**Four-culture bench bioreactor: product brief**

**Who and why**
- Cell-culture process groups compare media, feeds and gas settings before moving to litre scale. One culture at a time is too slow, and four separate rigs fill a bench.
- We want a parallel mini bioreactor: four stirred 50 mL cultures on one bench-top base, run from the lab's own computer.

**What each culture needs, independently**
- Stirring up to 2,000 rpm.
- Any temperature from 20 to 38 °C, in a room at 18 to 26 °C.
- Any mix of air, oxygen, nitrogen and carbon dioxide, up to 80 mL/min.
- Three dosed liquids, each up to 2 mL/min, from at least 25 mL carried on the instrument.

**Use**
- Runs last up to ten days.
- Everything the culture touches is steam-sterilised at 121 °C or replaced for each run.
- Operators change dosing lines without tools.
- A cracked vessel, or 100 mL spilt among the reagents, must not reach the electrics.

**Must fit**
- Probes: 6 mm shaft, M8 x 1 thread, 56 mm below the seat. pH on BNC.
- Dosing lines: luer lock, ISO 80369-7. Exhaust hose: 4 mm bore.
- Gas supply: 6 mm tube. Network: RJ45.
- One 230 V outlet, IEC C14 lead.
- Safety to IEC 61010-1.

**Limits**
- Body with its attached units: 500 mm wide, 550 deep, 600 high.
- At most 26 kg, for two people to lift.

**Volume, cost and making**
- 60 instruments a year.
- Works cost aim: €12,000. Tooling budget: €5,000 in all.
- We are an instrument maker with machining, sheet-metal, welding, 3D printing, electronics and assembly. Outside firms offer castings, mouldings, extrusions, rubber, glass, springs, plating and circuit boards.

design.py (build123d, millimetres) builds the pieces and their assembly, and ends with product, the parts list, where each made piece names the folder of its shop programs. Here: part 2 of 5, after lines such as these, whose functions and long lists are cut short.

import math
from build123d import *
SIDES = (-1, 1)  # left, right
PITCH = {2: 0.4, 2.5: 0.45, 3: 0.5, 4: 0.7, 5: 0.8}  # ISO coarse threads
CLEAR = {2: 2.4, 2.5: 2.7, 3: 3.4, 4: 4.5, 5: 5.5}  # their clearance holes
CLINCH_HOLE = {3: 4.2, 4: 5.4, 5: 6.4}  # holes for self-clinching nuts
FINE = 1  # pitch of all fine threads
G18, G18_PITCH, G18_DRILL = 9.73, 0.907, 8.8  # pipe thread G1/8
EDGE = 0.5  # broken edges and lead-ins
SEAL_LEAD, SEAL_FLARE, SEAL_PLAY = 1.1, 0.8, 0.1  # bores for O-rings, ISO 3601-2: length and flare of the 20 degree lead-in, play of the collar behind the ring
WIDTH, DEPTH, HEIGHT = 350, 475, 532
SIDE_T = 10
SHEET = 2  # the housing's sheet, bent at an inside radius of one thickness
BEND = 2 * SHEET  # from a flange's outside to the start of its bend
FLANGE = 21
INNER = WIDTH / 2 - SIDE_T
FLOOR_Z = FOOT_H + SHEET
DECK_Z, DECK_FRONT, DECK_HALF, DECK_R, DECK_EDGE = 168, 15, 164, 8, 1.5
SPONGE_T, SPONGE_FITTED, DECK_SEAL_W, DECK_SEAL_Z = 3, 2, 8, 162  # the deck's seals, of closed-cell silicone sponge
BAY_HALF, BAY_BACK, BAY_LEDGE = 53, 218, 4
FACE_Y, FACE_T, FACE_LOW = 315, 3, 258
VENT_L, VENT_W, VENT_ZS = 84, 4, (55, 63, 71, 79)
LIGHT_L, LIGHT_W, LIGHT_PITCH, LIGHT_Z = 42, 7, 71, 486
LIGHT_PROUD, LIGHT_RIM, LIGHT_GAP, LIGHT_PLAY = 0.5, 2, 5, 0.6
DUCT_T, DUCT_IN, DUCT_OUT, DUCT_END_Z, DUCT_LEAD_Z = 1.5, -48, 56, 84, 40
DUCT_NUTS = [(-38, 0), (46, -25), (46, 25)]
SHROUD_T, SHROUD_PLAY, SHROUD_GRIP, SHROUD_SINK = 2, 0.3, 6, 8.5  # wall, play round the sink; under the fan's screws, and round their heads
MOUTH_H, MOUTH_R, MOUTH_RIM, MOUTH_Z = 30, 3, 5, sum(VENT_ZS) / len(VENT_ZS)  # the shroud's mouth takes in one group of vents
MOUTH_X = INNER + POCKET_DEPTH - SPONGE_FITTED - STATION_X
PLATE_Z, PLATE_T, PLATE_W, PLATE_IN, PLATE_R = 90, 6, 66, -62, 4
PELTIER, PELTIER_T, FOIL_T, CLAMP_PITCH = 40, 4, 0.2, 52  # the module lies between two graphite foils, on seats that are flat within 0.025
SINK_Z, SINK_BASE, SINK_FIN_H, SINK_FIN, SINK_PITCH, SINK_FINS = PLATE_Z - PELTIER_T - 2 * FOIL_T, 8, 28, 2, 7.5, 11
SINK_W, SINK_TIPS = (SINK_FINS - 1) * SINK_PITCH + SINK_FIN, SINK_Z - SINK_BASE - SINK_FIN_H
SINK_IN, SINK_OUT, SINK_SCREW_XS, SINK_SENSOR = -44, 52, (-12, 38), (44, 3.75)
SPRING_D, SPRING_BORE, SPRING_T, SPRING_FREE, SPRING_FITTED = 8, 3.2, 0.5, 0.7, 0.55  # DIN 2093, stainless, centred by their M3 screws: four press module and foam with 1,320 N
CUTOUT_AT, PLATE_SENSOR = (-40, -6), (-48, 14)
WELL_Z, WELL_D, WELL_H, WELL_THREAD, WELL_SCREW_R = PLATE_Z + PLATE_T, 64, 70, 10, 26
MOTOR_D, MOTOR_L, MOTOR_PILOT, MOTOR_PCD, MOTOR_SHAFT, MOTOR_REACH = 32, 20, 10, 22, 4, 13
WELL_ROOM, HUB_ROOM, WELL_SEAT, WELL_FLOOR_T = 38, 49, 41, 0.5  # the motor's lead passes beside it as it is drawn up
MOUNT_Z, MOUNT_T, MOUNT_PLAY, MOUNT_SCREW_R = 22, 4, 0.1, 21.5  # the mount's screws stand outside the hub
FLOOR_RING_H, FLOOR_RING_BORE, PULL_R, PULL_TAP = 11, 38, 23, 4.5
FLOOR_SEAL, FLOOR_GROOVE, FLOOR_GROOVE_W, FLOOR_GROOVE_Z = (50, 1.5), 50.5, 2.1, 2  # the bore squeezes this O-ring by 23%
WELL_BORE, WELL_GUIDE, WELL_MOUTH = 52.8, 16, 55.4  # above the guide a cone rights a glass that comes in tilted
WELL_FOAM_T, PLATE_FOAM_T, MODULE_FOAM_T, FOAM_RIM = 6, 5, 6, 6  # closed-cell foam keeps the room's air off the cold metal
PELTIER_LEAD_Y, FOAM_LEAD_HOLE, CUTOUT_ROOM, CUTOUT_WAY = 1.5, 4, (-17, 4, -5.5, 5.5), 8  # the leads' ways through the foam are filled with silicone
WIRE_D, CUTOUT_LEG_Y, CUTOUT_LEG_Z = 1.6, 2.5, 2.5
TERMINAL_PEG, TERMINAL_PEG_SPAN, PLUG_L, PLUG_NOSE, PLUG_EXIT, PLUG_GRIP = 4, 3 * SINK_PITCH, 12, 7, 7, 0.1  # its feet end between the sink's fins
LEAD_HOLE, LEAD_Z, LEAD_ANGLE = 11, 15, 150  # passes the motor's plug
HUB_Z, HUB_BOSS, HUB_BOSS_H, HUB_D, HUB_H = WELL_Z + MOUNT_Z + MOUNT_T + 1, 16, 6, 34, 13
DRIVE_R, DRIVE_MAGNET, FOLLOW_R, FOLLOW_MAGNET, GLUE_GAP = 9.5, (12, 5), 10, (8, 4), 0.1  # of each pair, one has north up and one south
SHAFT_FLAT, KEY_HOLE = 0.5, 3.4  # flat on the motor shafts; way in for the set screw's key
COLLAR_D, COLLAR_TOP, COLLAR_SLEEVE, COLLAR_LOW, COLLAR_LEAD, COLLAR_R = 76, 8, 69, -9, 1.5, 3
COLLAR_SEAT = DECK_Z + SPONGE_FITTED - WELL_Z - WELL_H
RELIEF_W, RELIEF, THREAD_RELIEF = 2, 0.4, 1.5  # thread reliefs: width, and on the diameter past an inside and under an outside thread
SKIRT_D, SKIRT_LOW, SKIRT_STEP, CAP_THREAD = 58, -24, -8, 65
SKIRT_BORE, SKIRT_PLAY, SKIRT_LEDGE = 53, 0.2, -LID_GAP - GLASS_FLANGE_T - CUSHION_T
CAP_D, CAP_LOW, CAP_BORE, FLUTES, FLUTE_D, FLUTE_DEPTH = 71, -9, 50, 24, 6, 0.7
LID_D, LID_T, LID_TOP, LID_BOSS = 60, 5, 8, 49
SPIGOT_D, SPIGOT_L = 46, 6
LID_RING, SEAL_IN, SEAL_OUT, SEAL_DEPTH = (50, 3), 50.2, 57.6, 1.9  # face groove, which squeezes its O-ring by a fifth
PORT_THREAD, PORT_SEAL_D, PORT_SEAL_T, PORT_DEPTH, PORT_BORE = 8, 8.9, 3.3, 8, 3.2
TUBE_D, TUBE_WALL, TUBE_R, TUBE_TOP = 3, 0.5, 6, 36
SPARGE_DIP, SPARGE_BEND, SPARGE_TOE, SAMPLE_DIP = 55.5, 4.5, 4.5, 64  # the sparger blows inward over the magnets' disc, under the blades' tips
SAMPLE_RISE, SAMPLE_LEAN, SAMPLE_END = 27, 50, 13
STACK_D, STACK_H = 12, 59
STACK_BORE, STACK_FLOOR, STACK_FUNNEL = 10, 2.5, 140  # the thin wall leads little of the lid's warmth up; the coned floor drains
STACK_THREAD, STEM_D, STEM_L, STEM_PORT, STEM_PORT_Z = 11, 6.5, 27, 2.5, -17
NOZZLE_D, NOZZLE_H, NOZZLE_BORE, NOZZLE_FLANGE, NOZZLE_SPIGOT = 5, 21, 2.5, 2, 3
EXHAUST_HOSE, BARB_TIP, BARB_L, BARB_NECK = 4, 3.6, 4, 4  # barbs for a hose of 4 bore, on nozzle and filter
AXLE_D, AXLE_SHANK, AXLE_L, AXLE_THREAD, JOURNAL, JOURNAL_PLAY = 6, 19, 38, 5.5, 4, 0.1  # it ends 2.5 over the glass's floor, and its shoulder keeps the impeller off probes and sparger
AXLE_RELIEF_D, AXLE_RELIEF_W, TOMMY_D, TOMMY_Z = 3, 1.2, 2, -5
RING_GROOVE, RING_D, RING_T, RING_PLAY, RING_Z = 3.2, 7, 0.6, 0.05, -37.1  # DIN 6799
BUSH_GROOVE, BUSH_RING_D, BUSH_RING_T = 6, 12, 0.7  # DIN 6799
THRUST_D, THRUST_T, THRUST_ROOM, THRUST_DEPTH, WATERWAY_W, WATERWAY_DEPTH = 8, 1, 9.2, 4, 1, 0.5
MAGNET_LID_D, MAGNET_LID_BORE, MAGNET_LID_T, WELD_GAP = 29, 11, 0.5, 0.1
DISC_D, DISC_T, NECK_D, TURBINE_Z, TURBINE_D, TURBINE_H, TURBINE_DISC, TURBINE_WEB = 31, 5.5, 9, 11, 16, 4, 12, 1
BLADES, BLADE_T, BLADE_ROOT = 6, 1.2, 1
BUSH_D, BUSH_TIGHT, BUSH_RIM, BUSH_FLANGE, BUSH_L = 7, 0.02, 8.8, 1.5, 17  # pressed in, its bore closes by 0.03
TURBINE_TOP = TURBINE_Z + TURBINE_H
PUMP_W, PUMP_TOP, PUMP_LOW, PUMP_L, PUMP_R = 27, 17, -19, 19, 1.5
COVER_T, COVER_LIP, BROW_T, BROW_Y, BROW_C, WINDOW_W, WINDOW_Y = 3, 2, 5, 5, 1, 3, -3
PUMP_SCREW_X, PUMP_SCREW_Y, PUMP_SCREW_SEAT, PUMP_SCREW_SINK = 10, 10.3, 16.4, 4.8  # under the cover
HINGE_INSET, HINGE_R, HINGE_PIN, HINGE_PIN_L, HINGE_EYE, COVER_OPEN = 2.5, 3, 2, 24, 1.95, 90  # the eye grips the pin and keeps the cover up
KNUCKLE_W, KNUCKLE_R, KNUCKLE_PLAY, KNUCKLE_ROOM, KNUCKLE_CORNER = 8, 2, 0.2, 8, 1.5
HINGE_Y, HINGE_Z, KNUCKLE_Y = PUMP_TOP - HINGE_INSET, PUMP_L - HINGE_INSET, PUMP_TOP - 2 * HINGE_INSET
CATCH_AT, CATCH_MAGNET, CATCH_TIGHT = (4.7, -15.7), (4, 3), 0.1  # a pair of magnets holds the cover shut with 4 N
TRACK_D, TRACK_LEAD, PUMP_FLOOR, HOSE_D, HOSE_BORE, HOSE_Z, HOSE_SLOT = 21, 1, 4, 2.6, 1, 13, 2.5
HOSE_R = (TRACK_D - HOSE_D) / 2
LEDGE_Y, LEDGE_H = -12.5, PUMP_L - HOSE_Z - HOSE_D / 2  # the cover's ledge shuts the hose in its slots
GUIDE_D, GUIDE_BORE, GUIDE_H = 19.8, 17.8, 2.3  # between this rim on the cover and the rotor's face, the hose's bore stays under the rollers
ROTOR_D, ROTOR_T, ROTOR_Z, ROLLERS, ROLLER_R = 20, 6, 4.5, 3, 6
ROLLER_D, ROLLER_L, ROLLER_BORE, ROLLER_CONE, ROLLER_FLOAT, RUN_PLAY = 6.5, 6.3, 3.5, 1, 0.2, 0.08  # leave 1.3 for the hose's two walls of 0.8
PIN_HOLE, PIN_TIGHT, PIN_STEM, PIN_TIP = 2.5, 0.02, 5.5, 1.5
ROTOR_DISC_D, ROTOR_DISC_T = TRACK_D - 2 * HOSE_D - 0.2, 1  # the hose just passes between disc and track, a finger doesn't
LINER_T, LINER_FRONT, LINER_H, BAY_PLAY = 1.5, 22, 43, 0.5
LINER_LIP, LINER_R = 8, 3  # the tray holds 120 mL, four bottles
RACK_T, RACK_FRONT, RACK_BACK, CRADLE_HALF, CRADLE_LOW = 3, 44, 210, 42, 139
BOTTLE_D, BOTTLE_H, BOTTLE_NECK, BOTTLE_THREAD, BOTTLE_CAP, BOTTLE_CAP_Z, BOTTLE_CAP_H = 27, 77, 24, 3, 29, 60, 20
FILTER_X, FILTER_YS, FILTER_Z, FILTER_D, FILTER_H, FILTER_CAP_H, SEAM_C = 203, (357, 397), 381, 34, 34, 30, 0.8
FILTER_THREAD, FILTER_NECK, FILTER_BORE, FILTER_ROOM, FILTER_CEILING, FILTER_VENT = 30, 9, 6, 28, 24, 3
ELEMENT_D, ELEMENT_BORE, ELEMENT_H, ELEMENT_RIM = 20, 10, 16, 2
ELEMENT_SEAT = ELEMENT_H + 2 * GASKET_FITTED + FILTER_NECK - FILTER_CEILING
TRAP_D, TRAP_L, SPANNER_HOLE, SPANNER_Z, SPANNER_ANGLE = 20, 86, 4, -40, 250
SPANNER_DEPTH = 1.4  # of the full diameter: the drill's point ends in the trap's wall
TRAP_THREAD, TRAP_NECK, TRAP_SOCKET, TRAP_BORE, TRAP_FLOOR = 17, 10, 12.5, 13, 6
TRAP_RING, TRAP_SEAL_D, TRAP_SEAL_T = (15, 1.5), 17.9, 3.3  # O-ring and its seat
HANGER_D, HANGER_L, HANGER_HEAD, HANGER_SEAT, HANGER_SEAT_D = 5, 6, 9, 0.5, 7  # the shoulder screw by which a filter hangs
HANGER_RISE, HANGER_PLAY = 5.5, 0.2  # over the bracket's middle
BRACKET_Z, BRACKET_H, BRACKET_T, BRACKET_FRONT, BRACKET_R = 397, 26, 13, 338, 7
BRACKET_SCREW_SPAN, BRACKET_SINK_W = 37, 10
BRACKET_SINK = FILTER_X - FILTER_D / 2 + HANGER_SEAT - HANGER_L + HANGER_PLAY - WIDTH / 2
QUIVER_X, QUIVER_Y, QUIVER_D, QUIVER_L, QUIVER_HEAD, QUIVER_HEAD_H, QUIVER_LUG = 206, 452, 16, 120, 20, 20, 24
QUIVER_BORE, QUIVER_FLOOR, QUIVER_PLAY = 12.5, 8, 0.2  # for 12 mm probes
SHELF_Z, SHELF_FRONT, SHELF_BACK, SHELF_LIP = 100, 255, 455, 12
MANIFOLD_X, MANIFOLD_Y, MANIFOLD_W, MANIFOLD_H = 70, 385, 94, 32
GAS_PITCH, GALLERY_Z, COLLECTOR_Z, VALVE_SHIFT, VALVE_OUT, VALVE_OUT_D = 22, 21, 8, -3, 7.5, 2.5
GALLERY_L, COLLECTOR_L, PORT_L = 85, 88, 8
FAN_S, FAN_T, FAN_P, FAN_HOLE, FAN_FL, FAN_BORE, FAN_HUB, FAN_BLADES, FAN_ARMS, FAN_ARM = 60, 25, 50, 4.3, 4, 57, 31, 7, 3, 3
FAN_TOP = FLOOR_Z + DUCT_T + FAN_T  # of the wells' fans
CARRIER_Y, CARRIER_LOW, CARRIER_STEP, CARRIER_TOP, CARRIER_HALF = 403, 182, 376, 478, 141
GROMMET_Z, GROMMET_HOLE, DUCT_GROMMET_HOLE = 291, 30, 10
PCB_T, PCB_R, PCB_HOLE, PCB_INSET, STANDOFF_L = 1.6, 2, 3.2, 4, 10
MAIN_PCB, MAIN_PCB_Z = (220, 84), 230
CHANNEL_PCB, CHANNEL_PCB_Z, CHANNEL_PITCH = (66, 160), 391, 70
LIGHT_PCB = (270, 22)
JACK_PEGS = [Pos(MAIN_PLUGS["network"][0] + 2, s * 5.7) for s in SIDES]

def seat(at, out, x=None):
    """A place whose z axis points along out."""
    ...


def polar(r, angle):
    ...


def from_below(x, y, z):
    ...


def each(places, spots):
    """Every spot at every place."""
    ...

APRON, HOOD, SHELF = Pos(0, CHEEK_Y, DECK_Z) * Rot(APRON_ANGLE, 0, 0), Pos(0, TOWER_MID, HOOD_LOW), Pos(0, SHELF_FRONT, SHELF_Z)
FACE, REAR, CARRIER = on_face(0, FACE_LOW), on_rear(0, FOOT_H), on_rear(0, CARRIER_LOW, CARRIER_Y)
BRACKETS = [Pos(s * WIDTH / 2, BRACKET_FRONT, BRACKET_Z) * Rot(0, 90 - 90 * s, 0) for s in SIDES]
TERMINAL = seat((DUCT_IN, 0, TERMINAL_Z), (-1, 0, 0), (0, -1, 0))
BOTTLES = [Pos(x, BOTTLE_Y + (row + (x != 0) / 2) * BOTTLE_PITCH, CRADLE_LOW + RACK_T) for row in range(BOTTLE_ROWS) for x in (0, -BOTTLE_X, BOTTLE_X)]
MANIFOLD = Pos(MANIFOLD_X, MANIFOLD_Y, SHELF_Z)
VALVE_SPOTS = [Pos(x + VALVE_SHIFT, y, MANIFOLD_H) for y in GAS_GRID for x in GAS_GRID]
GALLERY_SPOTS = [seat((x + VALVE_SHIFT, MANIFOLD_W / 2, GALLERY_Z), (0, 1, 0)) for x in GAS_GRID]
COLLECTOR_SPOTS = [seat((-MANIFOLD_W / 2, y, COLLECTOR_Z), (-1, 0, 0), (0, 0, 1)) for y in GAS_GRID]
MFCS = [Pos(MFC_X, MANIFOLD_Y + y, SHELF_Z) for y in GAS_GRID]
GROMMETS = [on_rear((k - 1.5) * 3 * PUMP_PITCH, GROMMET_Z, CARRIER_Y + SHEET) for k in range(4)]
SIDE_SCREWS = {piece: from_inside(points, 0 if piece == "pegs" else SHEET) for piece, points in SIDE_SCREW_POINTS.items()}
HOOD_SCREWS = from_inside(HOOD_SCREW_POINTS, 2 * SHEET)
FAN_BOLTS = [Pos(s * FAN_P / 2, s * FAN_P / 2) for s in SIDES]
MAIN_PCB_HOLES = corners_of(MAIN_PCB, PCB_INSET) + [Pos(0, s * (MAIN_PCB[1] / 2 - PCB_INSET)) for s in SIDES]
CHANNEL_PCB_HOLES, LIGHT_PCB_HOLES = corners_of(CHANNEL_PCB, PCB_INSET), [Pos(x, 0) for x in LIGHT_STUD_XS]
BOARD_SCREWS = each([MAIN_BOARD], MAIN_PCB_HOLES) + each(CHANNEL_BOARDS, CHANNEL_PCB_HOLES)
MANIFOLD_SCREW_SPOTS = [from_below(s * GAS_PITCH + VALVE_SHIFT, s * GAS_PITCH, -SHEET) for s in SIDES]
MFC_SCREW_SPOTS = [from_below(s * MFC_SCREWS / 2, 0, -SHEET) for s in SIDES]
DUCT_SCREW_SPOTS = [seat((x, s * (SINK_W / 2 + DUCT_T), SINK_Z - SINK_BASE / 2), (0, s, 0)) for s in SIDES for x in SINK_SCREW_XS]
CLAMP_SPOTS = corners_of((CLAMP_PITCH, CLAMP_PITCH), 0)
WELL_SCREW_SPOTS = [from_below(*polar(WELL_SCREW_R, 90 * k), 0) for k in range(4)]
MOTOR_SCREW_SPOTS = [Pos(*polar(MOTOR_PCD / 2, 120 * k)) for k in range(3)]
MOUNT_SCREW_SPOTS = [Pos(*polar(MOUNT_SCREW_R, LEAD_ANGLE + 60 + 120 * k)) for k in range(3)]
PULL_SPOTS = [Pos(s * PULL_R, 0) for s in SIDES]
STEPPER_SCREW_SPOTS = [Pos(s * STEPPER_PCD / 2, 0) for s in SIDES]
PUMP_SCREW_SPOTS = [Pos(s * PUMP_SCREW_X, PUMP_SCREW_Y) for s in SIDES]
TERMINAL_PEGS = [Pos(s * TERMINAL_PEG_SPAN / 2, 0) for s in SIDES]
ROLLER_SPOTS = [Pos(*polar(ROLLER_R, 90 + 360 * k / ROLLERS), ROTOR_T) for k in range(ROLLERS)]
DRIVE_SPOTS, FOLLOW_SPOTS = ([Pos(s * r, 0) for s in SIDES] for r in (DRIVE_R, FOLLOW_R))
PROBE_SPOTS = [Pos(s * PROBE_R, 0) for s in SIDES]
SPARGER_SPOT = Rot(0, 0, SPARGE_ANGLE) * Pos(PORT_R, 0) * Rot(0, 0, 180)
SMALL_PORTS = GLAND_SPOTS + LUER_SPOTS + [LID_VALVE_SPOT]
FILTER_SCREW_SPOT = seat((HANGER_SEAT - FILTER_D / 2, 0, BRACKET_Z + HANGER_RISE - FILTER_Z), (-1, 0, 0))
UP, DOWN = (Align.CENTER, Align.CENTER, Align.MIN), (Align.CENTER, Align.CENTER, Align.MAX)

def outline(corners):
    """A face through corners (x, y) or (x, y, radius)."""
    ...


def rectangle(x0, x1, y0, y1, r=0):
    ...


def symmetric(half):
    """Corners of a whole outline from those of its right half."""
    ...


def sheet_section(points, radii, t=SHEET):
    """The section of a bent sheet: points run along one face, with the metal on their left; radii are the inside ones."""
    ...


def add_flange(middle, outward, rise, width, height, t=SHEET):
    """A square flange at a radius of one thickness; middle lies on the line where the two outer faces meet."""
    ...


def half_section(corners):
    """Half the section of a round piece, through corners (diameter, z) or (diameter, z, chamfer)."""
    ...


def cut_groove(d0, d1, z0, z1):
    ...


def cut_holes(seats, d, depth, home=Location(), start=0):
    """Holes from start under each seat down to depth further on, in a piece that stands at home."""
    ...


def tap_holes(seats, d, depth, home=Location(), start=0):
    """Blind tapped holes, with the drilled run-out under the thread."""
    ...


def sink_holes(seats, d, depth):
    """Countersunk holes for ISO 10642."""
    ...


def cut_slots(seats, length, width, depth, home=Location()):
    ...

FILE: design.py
def make_board_carrier():
    """Upright in the tower, boards behind it. It slides in under the sockets' leads and over the stations' harnesses"""
    step, top = CARRIER_STEP - CARRIER_LOW, CARRIER_TOP - CARRIER_LOW
    with BuildPart() as carrier:
        with BuildSketch():
            add(outline(symmetric([(INNER - BEND, 0), (INNER - BEND, step), (CARRIER_HALF, step, 4), (CARRIER_HALF, top, 4)])))
        extrude(amount=SHEET)
        for s in SIDES:
            add_flange((s * INNER, step / 2, 0), (s, 0, 0), (0, 0, 1), step, FLANGE)
        cut_holes(SIDE_SCREWS["carrier"], CLEAR[4], SHEET, CARRIER)
        cut_holes(BOARD_SCREWS, CLINCH_HOLE[3], STANDOFF_L, CARRIER)
        cut_holes(GROMMETS, GROMMET_HOLE, SHEET, CARRIER)
    return carrier.part


def make_gas_shelf():
    """Carries manifold and flow controllers, and roofs the whole power supply; its lip drips before it, toward the floor's drains"""
    start, back = BEND + SHEET, SHELF_BACK - SHELF_FRONT
    with BuildPart() as shelf:
        with BuildSketch():
            add(rectangle(BEND - INNER, INNER - BEND, BEND, back))
        extrude(amount=-SHEET)
        for s in SIDES:
            add_flange((s * INNER, (start + back) / 2, 0), (s, 0, 0), (0, 0, -1), back - start, FLANGE)
        add_flange((0, 0, 0), (0, -1, 0), (0, 0, -1), 2 * (INNER - start), SHELF_LIP)
        cut_holes(SIDE_SCREWS["shelf"] + each([MANIFOLD], MANIFOLD_SCREW_SPOTS), CLEAR[4], SHEET, SHELF)
        cut_holes(each(MFCS, MFC_SCREW_SPOTS), CLEAR[3], SHEET, SHELF)
    return shelf.part


def make_light_bar():
    with BuildPart() as bar:
        with BuildSketch():
            SlotOverall(LIGHT_L, LIGHT_W)
        extrude(amount=FACE_T + LIGHT_PROUD)
        with BuildSketch():  # rim, glued behind the face
            SlotOverall(LIGHT_L + 2 * LIGHT_RIM, LIGHT_W + 2 * LIGHT_RIM)
        extrude(amount=-LIGHT_RIM)
    return bar.part


# Bottle bay

def make_bay_liner():
    """A seamless drip tray that slides in under the deck's eaves, up to the bay's back wall."""
    half, back = BAY_HALF - BAY_PLAY, BAY_BACK - BAY_PLAY - LINER_FRONT
    with BuildPart() as liner:
        extrude(rectangle(-half, half, 0, back, LINER_R), amount=LINER_H)
        with BuildSketch(Plane.XY.offset(LINER_T)):
            add(rectangle(LINER_T - half, half - LINER_T, LINER_T, back - LINER_T, LINER_R - LINER_T))
        extrude(amount=LINER_H, mode=Mode.SUBTRACT)
        with Locations((0, 0, LINER_LIP)):  # the front is open above its lip
            Box(2 * BAY_HALF, 2 * LINER_R, LINER_H, align=UP, mode=Mode.SUBTRACT)
    return liner.part


def make_rack_top():
    half = BAY_HALF + BAY_LEDGE - BAY_PLAY
    with BuildPart() as top:
        with BuildSketch():
            add(rectangle(-half, half, 0, RACK_BACK - RACK_FRONT, 2))
            with Locations(*[(b.position.X, b.position.Y - RACK_FRONT) for b in BOTTLES]):
                Circle((BOTTLE_D + EDGE) / 2, mode=Mode.SUBTRACT)
        extrude(amount=RACK_T)
    return top.part


def make_rack_cradle():
    low = CRADLE_LOW - DECK_Z + RACK_T
    with BuildPart() as cradle:
        with BuildSketch(Plane.XZ):
            add(sheet_section([(-CRADLE_HALF, 0), (-CRADLE_HALF, low), (CRADLE_HALF, low), (CRADLE_HALF, 0)], [RACK_T, RACK_T], RACK_T))
        extrude(amount=RACK_FRONT - RACK_BACK)
    return cradle.part


# Thermal well and stirrer drive

DUCT, SHROUD, SINK = Pos(0, 0, FLOOR_Z), Pos(0, 0, FAN_TOP), Pos(0, 0, SINK_Z)
DUCT_GROMMET = seat((DUCT_IN, 0, DUCT_LEAD_Z), (-1, 0, 0))


def make_duct():
    """Stands on the floor, and holds the sink over its fan and shroud"""
    half, bend = SINK_W / 2 + DUCT_T, 2 * DUCT_T
    start = DUCT_IN + bend + DUCT_T
    with BuildPart() as duct:
        with BuildSketch():
            add(rectangle(DUCT_IN + bend, DUCT_OUT, bend - half, half - bend))
            Circle(FAN_BORE / 2, mode=Mode.SUBTRACT)
            with Locations(*FAN_BOLTS, *[Pos(*p) for p in DUCT_NUTS]):
                Circle(CLINCH_HOLE[4] / 2, mode=Mode.SUBTRACT)
        extrude(amount=DUCT_T)
        for s in SIDES:
            add_flange(((start + DUCT_OUT) / 2, s * half, 0), (0, s, 0), (0, 0, 1), DUCT_OUT - start, SINK_Z - FLOOR_Z, DUCT_T)
        add_flange((DUCT_IN, 0, 0), (-1, 0, 0), (0, 0, 1), 2 * (half - bend - DUCT_T), DUCT_END_Z - FLOOR_Z, DUCT_T)
        cut_holes(DUCT_SCREW_SPOTS, CLEAR[3], DUCT_T, DUCT)
        cut_holes([DUCT_GROMMET], DUCT_GROMMET_HOLE, DUCT_T, DUCT)
        cut_holes(each([TERMINAL], TERMINAL_PEGS), TERMINAL_PEG, DUCT_T, DUCT)
    return duct.part


VENT_GASKET = seat((MOUTH_X, 0, MOUTH_Z), (1, 0, 0), (0, 1, 0))


def mouth(z, rim=0):
    """The opening round one group of vents, with its middle at the height z, or the outline of its rim."""
    return rectangle(-VENT_L / 2 - rim, VENT_L / 2 + rim, z - MOUTH_H / 2 - rim, z + MOUTH_H / 2 + rim, MOUTH_R + rim)


def make_air_shroud():
    """Sits on the fan and covers the fins' tips and inner ends: the air runs between the fins, and through the mouth out of the vents"""
    half, tray, top, middle = SINK_W / 2 - SHROUD_PLAY, SINK_TIPS - SHROUD_PLAY - FAN_TOP, SINK_Z - FAN_TOP, MOUTH_Z - FAN_TOP
    inner, outer, flare, end_top = SINK_IN - SHROUD_PLAY, SINK_OUT + SHROUD_PLAY, DUCT_OUT + EDGE, DUCT_END_Z - FAN_TOP
    passage = rectangle(SINK_FIN - SINK_W / 2, SINK_W / 2 - SINK_FIN, tray, top - SINK_BASE, 1)
    with BuildPart() as shroud:
        with BuildSketch(Plane.XZ):  # the sink drops in between end wall and neck
            add(outline([(inner - SHROUD_T, tray - SHROUD_T), (flare, tray - SHROUD_T), (flare, top), (outer + 1, top), (outer, top - 1), (outer, tray),
                         (inner, tray), (inner, end_top - 1), (inner - 1, end_top), (inner - SHROUD_T, end_top)]))
        extrude(amount=half, both=True)
        with BuildSketch():  # collar on the fan's frame
            RectangleRounded(FAN_S + SHROUD_T, FAN_S + SHROUD_T, (FAN_S + SHROUD_T - FAN_P) / 2)
        extrude(amount=tray)
        with BuildSketch(Plane.YZ.offset(flare)):
            add(mouth(middle, MOUTH_RIM))
        extrude(amount=MOUTH_X - flare)
        extrude(Plane.YZ.offset(outer) * passage, amount=flare - outer, mode=Mode.SUBTRACT)
        loft([Plane.YZ.offset(flare) * passage, Plane.YZ.offset(MOUTH_X) * mouth(middle)], mode=Mode.SUBTRACT)
        with Locations((0, 0, tray)):
            Hole(FAN_BORE / 2, tray)
            with Locations(*FAN_BOLTS):
                CounterBoreHole(CLEAR[4] / 2, SHROUD_SINK / 2, tray - SHROUD_GRIP, tray)
        with Locations((-FAN_S / 2 - SHROUD_T / 2, 0)):  # way for the fan's lead
            Box(SHROUD_T, 3 * SHROUD_T, SHROUD_T, align=UP, mode=Mode.SUBTRACT)
        cut_holes(each([TERMINAL], TERMINAL_PEGS), TERMINAL_PEG + 2, SHROUD_T + 1, SHROUD, DUCT_T)
    return shroud.part


def make_vent_gasket():
    """Stuck on the shroud's mouth and pressed on the side plate, round the vents"""
    with BuildPart() as gasket:
        with BuildSketch():
            add(mouth(0, MOUTH_RIM))
            add(mouth(0), mode=Mode.SUBTRACT)
        extrude(amount=SPONGE_T)
    return gasket.part


SINK_FIN_YS = [(k - (SINK_FINS - 1) / 2) * SINK_PITCH for k in range(SINK_FINS)]
SINK_OUTLINE = [(SINK_W / 2, 0), (-SINK_W / 2, 0)] + [c for y in SINK_FIN_YS for c in (
    (y - SINK_FIN / 2, -SINK_BASE, 1.5), (y - SINK_FIN / 2, -SINK_BASE - SINK_FIN_H, 0.8),
    (y + SINK_FIN / 2, -SINK_BASE - SINK_FIN_H, 0.8), (y + SINK_FIN / 2, -SINK_BASE, 1.5))][1:-1]
SINK_SIDE_TAP = 7.5


def make_heat_sink():
    """Takes the Peltier module's heat on its fly-cut top; its fins point down at the fan"""
    with BuildPart() as sink:
        with BuildSketch(Plane.YZ.offset(SINK_IN)):
            add(outline(SINK_OUTLINE))
        extrude(amount=SINK_OUT - SINK_IN)
        cut_holes(CLAMP_SPOTS + [Pos(*SINK_SENSOR)], 3, SINK_BASE + 2)
        tap_holes(DUCT_SCREW_SPOTS, 3, SINK_SIDE_TAP, SINK, DUCT_T)
    return sink.part


PLATE_OUTLINE = (PLATE_IN, PLATE_W / 2, -PLATE_W / 2, PLATE_W / 2, PLATE_R)


def make_cold_plate():
    """Joins the Peltier module to the well, and carries cut-out and thermistor"""
    with BuildPart() as plate:
        with BuildSketch():
            add(rectangle(*PLATE_OUTLINE))
            with Locations(*CLAMP_SPOTS):
                Circle(CLEAR[3] / 2, mode=Mode.SUBTRACT)
            with Locations(CUTOUT_AT, PLATE_SENSOR):
                Circle(3 / 2, mode=Mode.SUBTRACT)
        extrude(amount=PLATE_T)
        sink_holes(WELL_SCREW_SPOTS, 3, PLATE_T)
    return plate.part


FOAM_IN = PLATE_IN - FOAM_RIM
FOAM_OUTLINE = (FOAM_IN, PLATE_W / 2 + FOAM_RIM, -PLATE_W / 2 - FOAM_RIM, PLATE_W / 2 + FOAM_RIM, PLATE_R + FOAM_RIM)


def make_module_insulation():
    """Pressed between sink and cold plate, round the Peltier module and its leads"""
    with BuildPart() as pad:
        with BuildSketch():
            add(rectangle(*FOAM_OUTLINE))
            Rectangle(PELTIER + EDGE, PELTIER + EDGE, mode=Mode.SUBTRACT)
            add(rectangle(FOAM_IN, 0, -2 * PELTIER_LEAD_Y, 2 * PELTIER_LEAD_Y), mode=Mode.SUBTRACT)
            with Locations(*CLAMP_SPOTS):
                Circle(CLEAR[4] / 2, mode=Mode.SUBTRACT)
        extrude(amount=MODULE_FOAM_T)
    return pad.part


def make_lead_seal(profile, width, lead_y, lead_z):
    """Silicone that fills a slot in the foam round two leads, so that no air reaches the cold plate along them"""
    with BuildPart() as seal:
        with BuildSketch(Plane.XZ):
            add(profile)
        extrude(amount=width / 2, both=True)
        cut_holes([seat((FOAM_IN, s * lead_y, lead_z), (-1, 0, 0)) for s in SIDES], WIRE_D, -FOAM_IN)
    return seal.part


def make_module_seal():
    end, gap = -(PELTIER + EDGE) / 2, PLATE_Z - SINK_Z
    rim = gap + PLATE_T - PLATE_FOAM_T
    return make_lead_seal(outline([(FOAM_IN, 0), (end, 0), (end, gap), (PLATE_IN, gap), (PLATE_IN, rim), (FOAM_IN, rim)]), 4 * PELTIER_LEAD_Y, PELTIER_LEAD_Y, gap / 2)


def make_cutout_seal():
    return make_lead_seal(rectangle(FOAM_IN, CUTOUT_AT[0] + CUTOUT_ROOM[0], 0, PLATE_FOAM_T), CUTOUT_WAY, CUTOUT_LEG_Y, CUTOUT_LEG_Z)


def make_rim_insulation():
    """Stuck round the cold plate's edge, and to the pads under and over it"""
    with BuildPart() as frame:
        with BuildSketch():
            add(rectangle(*FOAM_OUTLINE))
            add(rectangle(*PLATE_OUTLINE), mode=Mode.SUBTRACT)
        extrude(amount=PLATE_FOAM_T)
    return frame.part


def make_plate_insulation():
    """Stuck on the cold plate, round the well, screw heads, thermistor and cut-out"""
    with BuildPart() as pad:
        with BuildSketch():
            add(rectangle(*FOAM_OUTLINE))
            Circle((WELL_D + EDGE) / 2, mode=Mode.SUBTRACT)
            with Locations(*CLAMP_SPOTS, PLATE_SENSOR):
                Circle(SPRING_D / 2 + 1.5, mode=Mode.SUBTRACT)
            with Locations(CUTOUT_AT):
                add(rectangle(*CUTOUT_ROOM), mode=Mode.SUBTRACT)
                add(rectangle(FOAM_IN, 0, -CUTOUT_WAY / 2, CUTOUT_WAY / 2), mode=Mode.SUBTRACT)
        extrude(amount=PLATE_FOAM_T)
    return pad.part


def make_top_insulation():
    """Stuck on the plate's pad, it shuts the room's air off from springs, screw heads, thermistor and cut-out"""
    with BuildPart() as pad:
        with BuildSketch():
            add(rectangle(*FOAM_OUTLINE))
            Circle(WELL_D / 2, mode=Mode.SUBTRACT)
            with Locations(PLATE_SENSOR):
                Circle(FOAM_LEAD_HOLE / 2, mode=Mode.SUBTRACT)
        extrude(amount=PLATE_FOAM_T)
    return pad.part


WELL_LEAD = seat((*polar(WELL_D / 2, LEAD_ANGLE), LEAD_Z), (*polar(1, LEAD_ANGLE), 0))
WELL_TAP, WELL_LEDGE = 7.5, WELL_SEAT - FLOOR_RING_H


def make_well():
    """Stands on the cold plate in thermal paste. The glass stands in its top, and the stirrer's drive drops into its foot from above"""
    with BuildPart() as well:
        revolve(half_section([(WELL_ROOM, 0, EDGE), (WELL_D, 0, EDGE), (WELL_D, WELL_H, 0.8), (WELL_MOUTH, WELL_H), (WELL_BORE, WELL_SEAT + WELL_GUIDE), (WELL_BORE, WELL_LEDGE),
                              (HUB_ROOM, WELL_LEDGE, 0.3), (HUB_ROOM, MOUNT_Z), (WELL_ROOM, MOUNT_Z)]), Axis.Z)
        tap_holes(each([Pos(0, 0, MOUNT_Z)], MOUNT_SCREW_SPOTS), 2.5, WELL_TAP)
        tap_holes(WELL_SCREW_SPOTS, 3, WELL_TAP)
        cut_holes([WELL_LEAD], LEAD_HOLE, (WELL_D - WELL_ROOM) / 2 + 2)
    return well.part


def make_motor_mount():
    """Motor and hub are fitted to it on the bench; three screws beside the hub hold the whole drive on the well's shoulder"""
    top = [Pos(0, 0, MOUNT_T)]
    with BuildPart() as mount:
        revolve(half_section([(MOTOR_PILOT, 0), (HUB_ROOM - MOUNT_PLAY, 0, EDGE), (HUB_ROOM - MOUNT_PLAY, MOUNT_T, 0.3), (MOTOR_PILOT, MOUNT_T)]), Axis.Z)
        sink_holes(each(top, MOTOR_SCREW_SPOTS), 3, MOUNT_T)
        cut_holes(each(top, MOUNT_SCREW_SPOTS), CLEAR[2.5], MOUNT_T)
    return mount.part


def make_floor_ring():
    """Carries the well's floor and seals in the bore by an O-ring. Two M3 screws, turned into its blind holes, pull it out and lay the drive open"""
    outside = WELL_BORE - SEAL_PLAY
    with BuildPart() as ring:
        revolve(half_section([(FLOOR_RING_BORE, 0, EDGE), (outside, 0, EDGE), (outside, FLOOR_RING_H), (FLOOR_RING_BORE, FLOOR_RING_H)]), Axis.Z)
        cut_groove(FLOOR_GROOVE, WELL_D, FLOOR_GROOVE_Z, FLOOR_GROOVE_Z + FLOOR_GROOVE_W)
        tap_holes(each([Pos(0, 0, FLOOR_RING_H)], PULL_SPOTS), 3, PULL_TAP)
    return ring.part


def make_well_floor():
    """Bonded all round on its ring, it makes the cup watertight over hub and motor; the magnets work through it"""
    with BuildPart() as floor:
        with BuildSketch():
            Circle((WELL_BORE - RELIEF) / 2)
            with Locations(*PULL_SPOTS):
                Circle(CLEAR[3] / 2, mode=Mode.SUBTRACT)
        extrude(amount=WELL_FLOOR_T)
    return floor.part


WELL_FOAM_LOW, WELL_FOAM_TOP = 2 * PLATE_FOAM_T, WELL_H + COLLAR_LOW


def make_well_insulation():
    """A length of pipe insulation, from the plate's pads up to the collar"""
    with BuildPart() as sleeve:
        with BuildSketch(Plane.XY.offset(WELL_FOAM_LOW)):
            Circle(WELL_D / 2 + WELL_FOAM_T)
            Circle(WELL_D / 2, mode=Mode.SUBTRACT)
        extrude(amount=WELL_FOAM_TOP - WELL_FOAM_LOW)
        cut_holes([WELL_LEAD], FOAM_LEAD_HOLE, 2 * WELL_FOAM_T, start=-WELL_FOAM_T)
    return sleeve.part


def make_collar():
    """Screwed onto the well with PTFE tape, it presses its gasket on the deck."""
    with BuildPart() as collar:
        revolve(half_section([(WELL_D, COLLAR_LOW, 0.8), (COLLAR_SLEEVE, COLLAR_LOW, EDGE), (COLLAR_SLEEVE, COLLAR_SEAT), (COLLAR_D, COLLAR_SEAT), (COLLAR_D, COLLAR_TOP),
                              (WELL_MOUTH, COLLAR_TOP, COLLAR_LEAD), (WELL_MOUTH, 0), (WELL_D, 0)]), Axis.Z)
        fillet(collar.faces().sort_by(Axis.Z)[-1].outer_wire().edges(), COLLAR_R)
        cut_groove(WELL_D - 1, WELL_D + RELIEF, -RELIEF_W, 0)
    return collar.part


def make_collar_gasket():
    with BuildPart() as gasket:
        with BuildSketch():
            Circle(COLLAR_D / 2)
            Circle(COLLAR_SLEEVE / 2, mode=Mode.SUBTRACT)
        extrude(amount=SPONGE_T)
    return gasket.part


HUB_SET_SCREW = seat((0, -HUB_BOSS / 2, HUB_BOSS_H / 2), (0, -1, 0))

def make_magnet_hub():
    """Turns two magnets 1 under the well's floor; its set screw, with thread-locking compound, sets that gap"""
    with BuildPart() as hub:
        revolve(half_section([(MOTOR_SHAFT, 0, 0.3), (HUB_BOSS, 0, EDGE), (HUB_BOSS, HUB_BOSS_H), (HUB_D, HUB_BOSS_H, EDGE), (HUB_D, HUB_H, 0.3), (MOTOR_SHAFT, HUB_H)]), Axis.Z)
        cut_holes(each([Pos(0, 0, HUB_H)], DRIVE_SPOTS), DRIVE_MAGNET[0] + GLUE_GAP, DRIVE_MAGNET[1])
        cut_holes([HUB_SET_SCREW], 3, HUB_BOSS / 2)
    return hub.part


# Vessel

def make_skirt():
    """Carries the glass's flange, centres the lid, and stops the cap."""
    with BuildPart() as skirt:
        revolve(half_section([(SKIRT_BORE, SKIRT_LOW, EDGE), (SKIRT_D, SKIRT_LOW, EDGE), (SKIRT_D, SKIRT_STEP), (CAP_THREAD, SKIRT_STEP, 0.7), (CAP_THREAD, LID_T, 0.7),
                              (LID_D + SKIRT_PLAY, LID_T, EDGE), (LID_D + SKIRT_PLAY, SKIRT_LEDGE), (SKIRT_BORE, SKIRT_LEDGE, EDGE)]), Axis.Z)
    return skirt.part


FLUTE_R = CAP_D / 2 + FLUTE_D / 2 - FLUTE_DEPTH


def make_vessel_cap():
    with BuildPart() as cap:
        revolve(half_section([(CAP_THREAD, CAP_LOW, 0.7), (CAP_D, CAP_LOW, EDGE), (CAP_D, LID_TOP, 1.5), (CAP_BORE, LID_TOP, EDGE), (CAP_BORE, LID_T), (CAP_THREAD, LID_T)]), Axis.Z)
        cut_groove(CAP_THREAD - 1, CAP_THREAD + RELIEF, LID_T - RELIEF_W, LID_T)
        with PolarLocations(FLUTE_R, FLUTES, 180 / FLUTES):
            Cylinder(FLUTE_D / 2, 4 * LID_TOP, mode=Mode.SUBTRACT)
    return cap.part


HEAD_PLATE_SECTION = [(PORT_THREAD, -SPIGOT_L), (SPIGOT_D, -SPIGOT_L, 0.6), (SPIGOT_D, 0), (LID_D, 0, 0.3), (LID_D, LID_T, 0.3), (LID_BOSS, LID_T), (LID_BOSS, LID_TOP, EDGE),
                      (PORT_SEAL_D + SEAL_FLARE, LID_TOP), (PORT_SEAL_D, LID_TOP - SEAL_LEAD), (PORT_SEAL_D, LID_TOP - PORT_SEAL_T), (PORT_THREAD, LID_TOP - PORT_SEAL_T)]


def make_head_plate():
    """Seals on the face of the glass's flange, and lifts off freely once the cap is undone."""
    top, through = Pos(0, 0, LID_TOP), LID_TOP + SPIGOT_L
    with BuildPart() as lid:
        revolve(half_section(HEAD_PLATE_SECTION), Axis.Z)
        cut_groove(SEAL_IN, SEAL_OUT, 0, SEAL_DEPTH)
        cut_holes(each([top], PROBE_SPOTS), PORT_THREAD, through)
        tap_holes(each([top], SMALL_PORTS), 5, PORT_DEPTH)
        cut_holes(each([top], SMALL_PORTS), PORT_BORE, through)
        cut_holes([top * SPARGER_SPOT], TUBE_D + WELD_GAP, through)
    return lid.part


STEM_TAP = 6.6
STEM_PORT_SEAT = seat((0, -STEM_D / 2, STEM_PORT_Z), (0, -1, 0))


def make_exhaust_stack():
    """Takes the exhaust in under the lid and cools it in the room's air; spray and condensate run back. Its foot holds the impeller's axle."""
    collar, passage = PORT_SEAL_D - SEAL_PLAY, 4 - PITCH[4]
    throat = STACK_FLOOR - (STACK_BORE - passage) / 2 / math.tan(math.radians(STACK_FUNNEL / 2))
    with BuildPart() as stack:
        revolve(half_section([(4, -STEM_L), (STEM_D, -STEM_L, 0.3), (STEM_D, -STACK_THREAD), (PORT_THREAD, (PORT_THREAD - STEM_D) / 2 - STACK_THREAD), (PORT_THREAD, -SEAL_LEAD),
                              (collar, -SEAL_LEAD), (collar, 0), (STACK_D, 0, 0.3), (STACK_D, STACK_H), (STACK_BORE, STACK_H), (STACK_BORE, STACK_FLOOR),
                              (passage, throat), (passage, STEM_TAP - STEM_L), (4, STEM_TAP - STEM_L)]), Axis.Z)
        cut_groove(STEM_D, STACK_D, -SEAL_LEAD - RELIEF_W, -SEAL_LEAD)
        cut_holes([STEM_PORT_SEAT], STEM_PORT, STEM_D)
    return stack.part


def make_exhaust_nozzle():
    spigot = STACK_BORE - GLUE_GAP
    with BuildPart() as nozzle:
        revolve(half_section([(NOZZLE_BORE, -NOZZLE_SPIGOT), (spigot, -NOZZLE_SPIGOT, EDGE), (spigot, 0), (STACK_D, 0), (STACK_D, NOZZLE_FLANGE, 1), (NOZZLE_D, NOZZLE_FLANGE),
                              (NOZZLE_D, NOZZLE_H - BARB_L + EDGE), (BARB_TIP, NOZZLE_H), (NOZZLE_BORE, NOZZLE_H)]), Axis.Z)
        cut_groove(EXHAUST_HOSE, STACK_D, NOZZLE_H - BARB_L - BARB_NECK, NOZZLE_H - BARB_L)
    return nozzle.part


TOMMY_SEAT = seat((0, -AXLE_D / 2, TOMMY_Z), (0, -1, 0))


def make_impeller_axle():
    """Stands still in the exhaust stack, where a pin through its cross hole tightens it, as the impeller's drag does"""
    journal = JOURNAL - JOURNAL_PLAY
    with BuildPart() as axle:
        revolve(half_section([(0, -AXLE_L), (journal, -AXLE_L, 0.3), (journal, -AXLE_SHANK), (AXLE_D, -AXLE_SHANK, 0.3), (AXLE_D, 0), (4, 0), (4, AXLE_THREAD, EDGE), (0, AXLE_THREAD)]), Axis.Z)
        cut_groove(RING_GROOVE, AXLE_D, RING_Z - RING_PLAY, RING_Z + RING_T)
        cut_groove(AXLE_RELIEF_D, AXLE_D, 0, AXLE_RELIEF_W)
        cut_holes([TOMMY_SEAT], TOMMY_D, AXLE_D)
    return axle.part


def blade_gap(root):
    """The room between two of the turbine's blades, from the radius root outward."""
    with BuildSketch() as gap:
        start = BLADE_T / 2 / math.sin(math.pi / BLADES)
        Polygon((start, 0), *[(start + x, y) for x, y in (polar(TURBINE_D, s * 180 / BLADES) for s in SIDES)], align=None)
        Circle(root, mode=Mode.SUBTRACT)
        fillet(gap.vertices().group_by(Axis.X)[0], BLADE_ROOT + 0.05)
    return gap.sketch


IMPELLER_SECTION = [(THRUST_ROOM, 0), (DISC_D, 0), (DISC_D, DISC_T, EDGE), (NECK_D, DISC_T), (NECK_D, TURBINE_Z), (TURBINE_D, TURBINE_Z), (TURBINE_D, TURBINE_TOP),
                    (BUSH_D, TURBINE_TOP), (BUSH_D, THRUST_DEPTH, 0.3), (THRUST_ROOM, THRUST_DEPTH)]


def make_impeller():
    """Six-blade disc turbine at half the culture's height, over the disc that holds magnets and thrust bearing"""
    with BuildPart() as impeller:
        revolve(half_section(IMPELLER_SECTION), Axis.Z)
        cut_groove(MAGNET_LID_BORE - WELD_GAP, MAGNET_LID_D + WELD_GAP, 0, MAGNET_LID_T)
        for root, depth in ((NECK_D / 2, TURBINE_H - TURBINE_WEB), (TURBINE_DISC / 2, TURBINE_H)):
            gap = blade_gap(root)
            with BuildSketch(Plane.XY.offset(TURBINE_TOP)):
                with PolarLocations(0, BLADES):
                    add(gap)
            extrude(amount=-depth, mode=Mode.SUBTRACT)
        cut_holes([spot * Rot(180, 0, 0) for spot in FOLLOW_SPOTS], FOLLOW_MAGNET[0] + GLUE_GAP, MAGNET_LID_T + FOLLOW_MAGNET[1])
    return impeller.part


def make_magnet_lid():
    """Lies flush in the impeller and is laser-welded round both edges, which shuts the magnets off from the culture"""
    with BuildPart() as lid:
        with BuildSketch():
            Circle(MAGNET_LID_D / 2)
            Circle(MAGNET_LID_BORE / 2, mode=Mode.SUBTRACT)
        extrude(amount=MAGNET_LID_T)
    return lid.part


def make_impeller_bush():
    """Holds the impeller between its flange and a ring. The flange runs on a zirconia washer, wetted through four waterways"""
    low, outside = THRUST_DEPTH - BUSH_FLANGE, BUSH_D + BUSH_TIGHT
    with BuildPart() as bush:
        revolve(half_section([(JOURNAL, low), (BUSH_RIM, low), (BUSH_RIM, THRUST_DEPTH), (outside, THRUST_DEPTH), (outside, BUSH_L, 0.3), (JOURNAL, BUSH_L, 0.3)]), Axis.Z)
        cut_groove(BUSH_GROOVE, BUSH_RIM, TURBINE_TOP - RING_PLAY, TURBINE_TOP + BUSH_RING_T + RING_PLAY)
        cut_slots([from_below(0, 0, low) * Rot(0, 0, turn) for turn in (0, 90)], 2 * BUSH_RIM, WATERWAY_W, WATERWAY_DEPTH)
    return bush.part


def bent_tube(start, knee, end, radius):
    with BuildPart() as tube:
        with BuildLine() as path:
            FilletPolyline(start, knee, end, radius=radius)
        with BuildSketch(Plane.XY.offset(start[2])):
            Circle(TUBE_D / 2)
            Circle(TUBE_D / 2 - TUBE_WALL, mode=Mode.SUBTRACT)
        sweep(path=path.wire())
    return tube.part


def make_sparger():
    """Laser-welded into the head plate at both faces, in a jig that sets its depth and points its toe at the axle."""
    return bent_tube((0, 0, TUBE_TOP), (0, 0, -SPARGE_DIP), (SPARGE_BEND + SPARGE_TOE, 0, -SPARGE_DIP), SPARGE_BEND)


SAMPLE_KNEE = TUBE_R * math.tan(math.radians(SAMPLE_LEAN / 2))
SAMPLE_MOUTH = Pos(0, 0, SAMPLE_RISE + SAMPLE_KNEE) * Rot(0, SAMPLE_LEAN, 0) * Pos(0, 0, SAMPLE_KNEE + SAMPLE_END)


def make_sample_tube():
    """A septum shuts its mouth; samples are drawn through it by needle."""
    return bent_tube((0, 0, -SAMPLE_DIP), (0, 0, SAMPLE_RISE + SAMPLE_KNEE), SAMPLE_MOUTH.position, TUBE_R)


# Dosing pump

PUMP_OUTLINE = (-PUMP_W / 2, PUMP_W / 2, PUMP_LOW, PUMP_TOP, PUMP_R)
COVER_OUTLINE = (-PUMP_W / 2, PUMP_W / 2, PUMP_LOW - COVER_LIP, PUMP_TOP, PUMP_R)
HINGE_ENDS = [seat((s * PUMP_W / 2, HINGE_Y, HINGE_Z), (s, 0, 0)) for s in SIDES]
KNUCKLE_EYE = seat((KNUCKLE_W / 2, HINGE_Y, -HINGE_INSET), (1, 0, 0))
PUMP_KEY = seat((0, PUMP_LOW, ROTOR_Z + ROTOR_T / 2), (0, -1, 0))
ROTOR_SET_SCREW = seat((0, -ROTOR_D / 2, ROTOR_T / 2), (0, -1, 0))


def knuckle_room():
    """The notch in the body's top in which the cover's knuckle turns."""
    half = KNUCKLE_W / 2 + KNUCKLE_PLAY
    return Plane.XZ.offset(-PUMP_TOP) * rectangle(-half, half, PUMP_L - KNUCKLE_ROOM, PUMP_L + 2 * KNUCKLE_CORNER, KNUCKLE_CORNER)


def make_pump_body():
    """Of aluminium: it leads the motor's heat into the control face, and its track doesn't creep."""
    with BuildPart() as body:
        with BuildSketch():
            add(rectangle(*PUMP_OUTLINE))
            Circle(MOTOR_PILOT / 2, mode=Mode.SUBTRACT)
            with Locations(*PUMP_SCREW_SPOTS):
                Circle(CLEAR[2.5] / 2, mode=Mode.SUBTRACT)
        extrude(amount=PUMP_L)
        with BuildSketch(Plane.YZ):  # the edge that the cover swings round, and the step for its ledge
            add(outline([(PUMP_LOW, 0), (PUMP_TOP, 0), (PUMP_TOP, PUMP_L, HINGE_R), (LEDGE_Y + EDGE, PUMP_L), (LEDGE_Y + EDGE, PUMP_L - LEDGE_H), (PUMP_LOW, PUMP_L - LEDGE_H)]))
        extrude(amount=PUMP_W, both=True, mode=Mode.INTERSECT)
        with Locations((0, 0, PUMP_L)):  # the track
            CounterSinkHole(TRACK_D / 2, TRACK_D / 2 + TRACK_LEAD, PUMP_L - PUMP_FLOOR, 90)
        with BuildSketch(Plane.XY.offset(PUMP_L)):  # slots that grip the hose
            with Locations(*[(s * HOSE_R, PUMP_LOW) for s in SIDES]):
                SlotCenterToCenter(-2 * PUMP_LOW, HOSE_SLOT, rotation=90)
        extrude(amount=HOSE_Z - HOSE_D / 2 - PUMP_L, mode=Mode.SUBTRACT)
        extrude(knuckle_room(), amount=PUMP_TOP - KNUCKLE_Y + KNUCKLE_PLAY, mode=Mode.SUBTRACT)
        sink_holes(each([Pos(0, 0, PUMP_FLOOR)], STEPPER_SCREW_SPOTS), 2, PUMP_FLOOR)
        cut_holes([PUMP_KEY], KEY_HOLE, -PUMP_LOW)
        cut_holes(each([Pos(0, 0, PUMP_L)], PUMP_SCREW_SPOTS), PUMP_SCREW_SINK, PUMP_L - PUMP_SCREW_SEAT)
        cut_holes([Pos(*CATCH_AT, PUMP_L - LEDGE_H)], CATCH_MAGNET[0] + GLUE_GAP, CATCH_MAGNET[1])
        cut_holes(HINGE_ENDS[:1], HINGE_PIN, PUMP_W)
    return body.part


def make_pump_cover():
    """Flips up by its lip. The hose is laid in between two rollers, and one slow turn draws it down their cones."""
    with BuildPart() as cover:
        with BuildSketch():
            add(rectangle(*COVER_OUTLINE))
        extrude(amount=BROW_T)
        chamfer(cover.faces().sort_by(Axis.Z)[-1].edges(), BROW_C)
        extrude(rectangle(-PUMP_W / 2, PUMP_W / 2, PUMP_LOW, LEDGE_Y), amount=-LEDGE_H)
        with BuildSketch():  # the hose's guide
            Circle(GUIDE_D / 2)
            Circle(GUIDE_BORE / 2, mode=Mode.SUBTRACT)
        extrude(amount=-GUIDE_H)
        with BuildSketch(Plane.YZ):  # the knuckle
            add(outline([(KNUCKLE_Y, 0), (KNUCKLE_Y, -LEDGE_H, KNUCKLE_R), (PUMP_TOP, -LEDGE_H), (PUMP_TOP, 0)]))
        extrude(amount=KNUCKLE_W / 2, both=True)
        with BuildSketch(Plane.XY.offset(COVER_T)):
            add(rectangle(-PUMP_W, PUMP_W, 2 * PUMP_LOW, BROW_Y))
        extrude(amount=BROW_T, mode=Mode.SUBTRACT)
        cut_slots([Pos(0, PUMP_LOW, COVER_T) * Rot(0, 0, 90)], 2 * (WINDOW_Y - PUMP_LOW), WINDOW_W, COVER_T + LEDGE_H)  # the rollers' outer edges are seen through it, past the disc
        cut_holes([from_below(*CATCH_AT, -LEDGE_H)], CATCH_MAGNET[0] - CATCH_TIGHT, CATCH_MAGNET[1])
        cut_holes([KNUCKLE_EYE], HINGE_EYE, KNUCKLE_W)
    return cover.part


def make_pump_rotor():
    """Set-screwed on the flat of the motor's shaft, with thread-locking compound"""
    with BuildPart() as rotor:
        revolve(half_section([(MOTOR_SHAFT, 0, 0.3), (ROTOR_D, 0, 0.3), (ROTOR_D, ROTOR_T, 0.3), (MOTOR_SHAFT, ROTOR_T)]), Axis.Z)
        cut_holes(ROLLER_SPOTS, PIN_HOLE, ROTOR_T)
        cut_holes([ROTOR_SET_SCREW], 3, ROTOR_D / 2)
    return rotor.part


def make_pump_roller():
    """Turns freely on its pin and pinches the hose against the track"""
    with BuildPart() as roller:
        revolve(half_section([(ROLLER_BORE, 0), (ROLLER_D, 0), (ROLLER_D, ROLLER_L, ROLLER_CONE), (ROLLER_BORE, ROLLER_L)]), Axis.Z)
    return roller.part


def make_roller_pin():
    """Its knurled stem is pressed into the rotor; its tip carries the rotor's disc"""
    stem, journal, top = PIN_HOLE + PIN_TIGHT, ROLLER_BORE - RUN_PLAY, ROLLER_L + 2 * ROLLER_FLOAT
    with BuildPart() as pin:
        revolve(half_section([(0, -PIN_STEM), (stem, -PIN_STEM, 0.3), (stem, 0), (journal, 0), (journal, top), (PIN_TIP, top), (PIN_TIP, top + ROTOR_DISC_T, 0.2), (0, top + ROTOR_DISC_T)]), Axis.Z)
    return pin.part


def make_rotor_disc():
    """Glued on the three pins' tips, it keeps the rollers on and fingers away from them"""
    with BuildPart() as disc:
        with BuildSketch():
            Circle(ROTOR_DISC_D / 2)
            with Locations(*[(s.position.X, s.position.Y) for s in ROLLER_SPOTS]):
                Circle((PIN_TIP + GLUE_GAP) / 2, mode=Mode.SUBTRACT)
        extrude(amount=ROTOR_DISC_T)
    return disc.part


# Side units

QUIVER_SPOT = (QUIVER_X - WIDTH / 2, QUIVER_Y - BRACKET_FRONT)
BRACKET_OUTLINE = [(0, 0), (BRACKET_T, 0, 3), (BRACKET_T, QUIVER_SPOT[1] - QUIVER_LUG / 2, BRACKET_R),
                   *[(QUIVER_SPOT[0] + QUIVER_LUG / 2, QUIVER_SPOT[1] + s * QUIVER_LUG / 2, QUIVER_LUG / 2 - 1) for s in SIDES], (0, QUIVER_SPOT[1] + QUIVER_LUG / 2)]
BRACKET_TAP, FILTER_TAP = 7.5, 9.5
HANGER_SLOT, HANGER_YS = HANGER_D + HANGER_PLAY, [y - BRACKET_FRONT for y in FILTER_YS]
HANGER_SLOTS = [seat((0, y, s * (HANGER_RISE - HANGER_D / 2 + BRACKET_H / 4)), (-1, 0, 0), (0, 0, 1)) for y in HANGER_YS for s in SIDES]


def bracket_section():
    with BuildSketch() as section:
        add(outline(BRACKET_OUTLINE))
        with Locations(*[(FILTER_X - WIDTH / 2, y) for y in HANGER_YS]):
            Circle(FILTER_D / 2, mode=Mode.SUBTRACT)  # saddles for the filters
    return section.sketch


def make_side_bracket():
    """Each filter hangs in a T-slot and lifts off, to be autoclaved on its vessel's hose. Slots in both edges let it serve either side."""
    with BuildPart() as bracket:
        extrude(bracket_section(), amount=BRACKET_H / 2, both=True)
        cut_holes([Pos(*QUIVER_SPOT, BRACKET_H / 2)], QUIVER_D, BRACKET_H)
        with Locations(*[(0, y) for y in HANGER_YS]):  # ways for the screws' heads
            Box(2 * BRACKET_SINK, BRACKET_SINK_W, BRACKET_H, mode=Mode.SUBTRACT)
        cut_slots(HANGER_SLOTS, BRACKET_H / 2, HANGER_SLOT, BRACKET_T)
        tap_holes(HOOD_SCREWS[2:], 4, BRACKET_TAP, BRACKETS[1], 2 * SHEET + SIDE_T)
    return bracket.part


SPANNER_SEAT = seat((*polar(TRAP_D / 2, SPANNER_ANGLE), SPANNER_Z), (*polar(1, SPANNER_ANGLE), 0))
FILTER_VENT_SEAT = seat((0, FILTER_D / 2, FILTER_CEILING - 2 * FILTER_VENT), (0, 1, 0))


def make_filter_body():
    """Exhaust comes down the inlet's tube, leaves foam and condensate in the trap, rises round the tube, and goes out through the element's wall."""
    top = FILTER_H + FILTER_NECK
    with BuildPart() as body:
        revolve(half_section([(TRAP_SEAL_D + SEAL_FLARE, 0), (FILTER_D, 0, SEAM_C), (FILTER_D, FILTER_H, SEAM_C), (FILTER_THREAD, FILTER_H), (FILTER_THREAD, top, 0.7), (ELEMENT_D + RELIEF, top),
                              (ELEMENT_D + RELIEF, top - ELEMENT_SEAT), (FILTER_BORE, top - ELEMENT_SEAT), (FILTER_BORE, TRAP_SOCKET), (TRAP_THREAD - FINE, TRAP_SOCKET),
                              (TRAP_THREAD - FINE, TRAP_SOCKET - RELIEF_W), (TRAP_THREAD, TRAP_SOCKET - RELIEF_W), (TRAP_THREAD, TRAP_SEAL_T), (TRAP_SEAL_D, TRAP_SEAL_T), (TRAP_SEAL_D, SEAL_LEAD)]), Axis.Z)
        cut_groove(FILTER_THREAD - THREAD_RELIEF, FILTER_THREAD + 1, FILTER_H, FILTER_H + RELIEF_W)
        cut_holes([FILTER_SCREW_SPOT], HANGER_SEAT_D, 2 * HANGER_SEAT, start=-2 * HANGER_SEAT)
        tap_holes([FILTER_SCREW_SPOT], 4, FILTER_TAP)
    return body.part


def make_filter_cap():
    neck = FILTER_NECK + 1
    with BuildPart() as cap:
        revolve(half_section([(FILTER_THREAD, 0, 0.6), (FILTER_D, 0, SEAM_C), (FILTER_D, FILTER_CAP_H, SEAM_C), (5, FILTER_CAP_H), (5, FILTER_CEILING), (ELEMENT_D + RELIEF, FILTER_CEILING),
                              (ELEMENT_D + RELIEF, FILTER_CEILING - ELEMENT_RIM), (FILTER_ROOM, FILTER_CEILING - ELEMENT_RIM), (FILTER_ROOM, neck + RELIEF_W), (FILTER_THREAD, neck + RELIEF_W)]), Axis.Z)
        cut_groove(FILTER_THREAD - 1, FILTER_THREAD + RELIEF, neck, neck + RELIEF_W)
        cut_holes([FILTER_VENT_SEAT], FILTER_VENT, FILTER_D / 2)
    return cap.part


def make_trap_tube():
    collar = TRAP_SEAL_D - SEAL_PLAY
    with BuildPart() as trap:
        revolve(half_section([(0, -TRAP_L), (TRAP_D, -TRAP_L, 1.5), (TRAP_D, 0), (collar, 0), (collar, SEAL_LEAD), (TRAP_THREAD, SEAL_LEAD), (TRAP_THREAD, TRAP_NECK, 0.6),
                              (TRAP_BORE, TRAP_NECK), (TRAP_BORE, TRAP_FLOOR - TRAP_L), (0, TRAP_FLOOR - TRAP_L)]), Axis.Z)
        cut_groove(TRAP_THREAD - THREAD_RELIEF, TRAP_D, SEAL_LEAD, SEAL_LEAD + RELIEF_W)
        cut_holes([SPANNER_SEAT], SPANNER_HOLE, SPANNER_DEPTH)  # for a pin spanner
    return trap.part


def make_probe_quiver():
    shank, floor = QUIVER_D - QUIVER_PLAY, QUIVER_FLOOR - QUIVER_L
    with BuildPart() as quiver:
        revolve(half_section([(0, -QUIVER_L), (shank, -QUIVER_L, 1.5), (shank, 0), (QUIVER_HEAD, 0), (QUIVER_HEAD, QUIVER_HEAD_H, 1), (QUIVER_BORE, QUIVER_HEAD_H), (QUIVER_BORE, floor), (0, floor)]), Axis.Z)
    return quiver.part


# Gas manifold and boards

MANIFOLD_TAP = 7.5


def make_manifold():
    """Four galleries, one for each gas, cross over four collectors, one for each vessel; a valve joins each crossing"""
    with BuildPart() as manifold:
        Box(MANIFOLD_W, MANIFOLD_W, MANIFOLD_H, align=UP)
        for spots, length in ((GALLERY_SPOTS, GALLERY_L), (COLLECTOR_SPOTS, COLLECTOR_L)):
            cut_holes(spots, G18_DRILL, length)
            cut_holes(spots, G18, PORT_L)
        cut_holes(VALVE_SPOTS, 5, MANIFOLD_H - GALLERY_Z)
        cut_holes(each(VALVE_SPOTS, [Pos(VALVE_OUT, 0)]), VALVE_OUT_D, MANIFOLD_H - COLLECTOR_Z)
        tap_holes(MANIFOLD_SCREW_SPOTS, 4, MANIFOLD_TAP, start=SHEET)
    return manifold.part


def bare_board(size, holes):
    with BuildPart() as board:
        with BuildSketch():
            RectangleRounded(*size, PCB_R)
            with Locations(*holes):
                Circle(PCB_HOLE / 2, mode=Mode.SUBTRACT)
        extrude(amount=PCB_T)
    return board.part


def make_main_board():
    """Fuses, relay, controller and valve switches"""
    return bare_board(MAIN_PCB, MAIN_PCB_HOLES + JACK_PEGS)


def make_channel_board():
    """Inputs and drivers of one vessel"""
    return bare_board(CHANNEL_PCB, CHANNEL_PCB_HOLES)


def make_light_board():
    """Stands behind the light bars"""
    return bare_board(LIGHT_PCB, LIGHT_PCB_HOLES)


# Standard parts

def round_part(corners):
    with BuildPart() as part:
        revolve(half_section(corners), Axis.Z)
    return part.part


def make_ring(bore, outside, high, chamfer_size=0):
    """Washers, spacers, pins and magnets, standing on z = 0."""
    edge = (chamfer_size,) if chamfer_size else ()
    return round_part([(bore, 0), (outside, 0, *edge), (outside, high, *edge), (bore, high)])
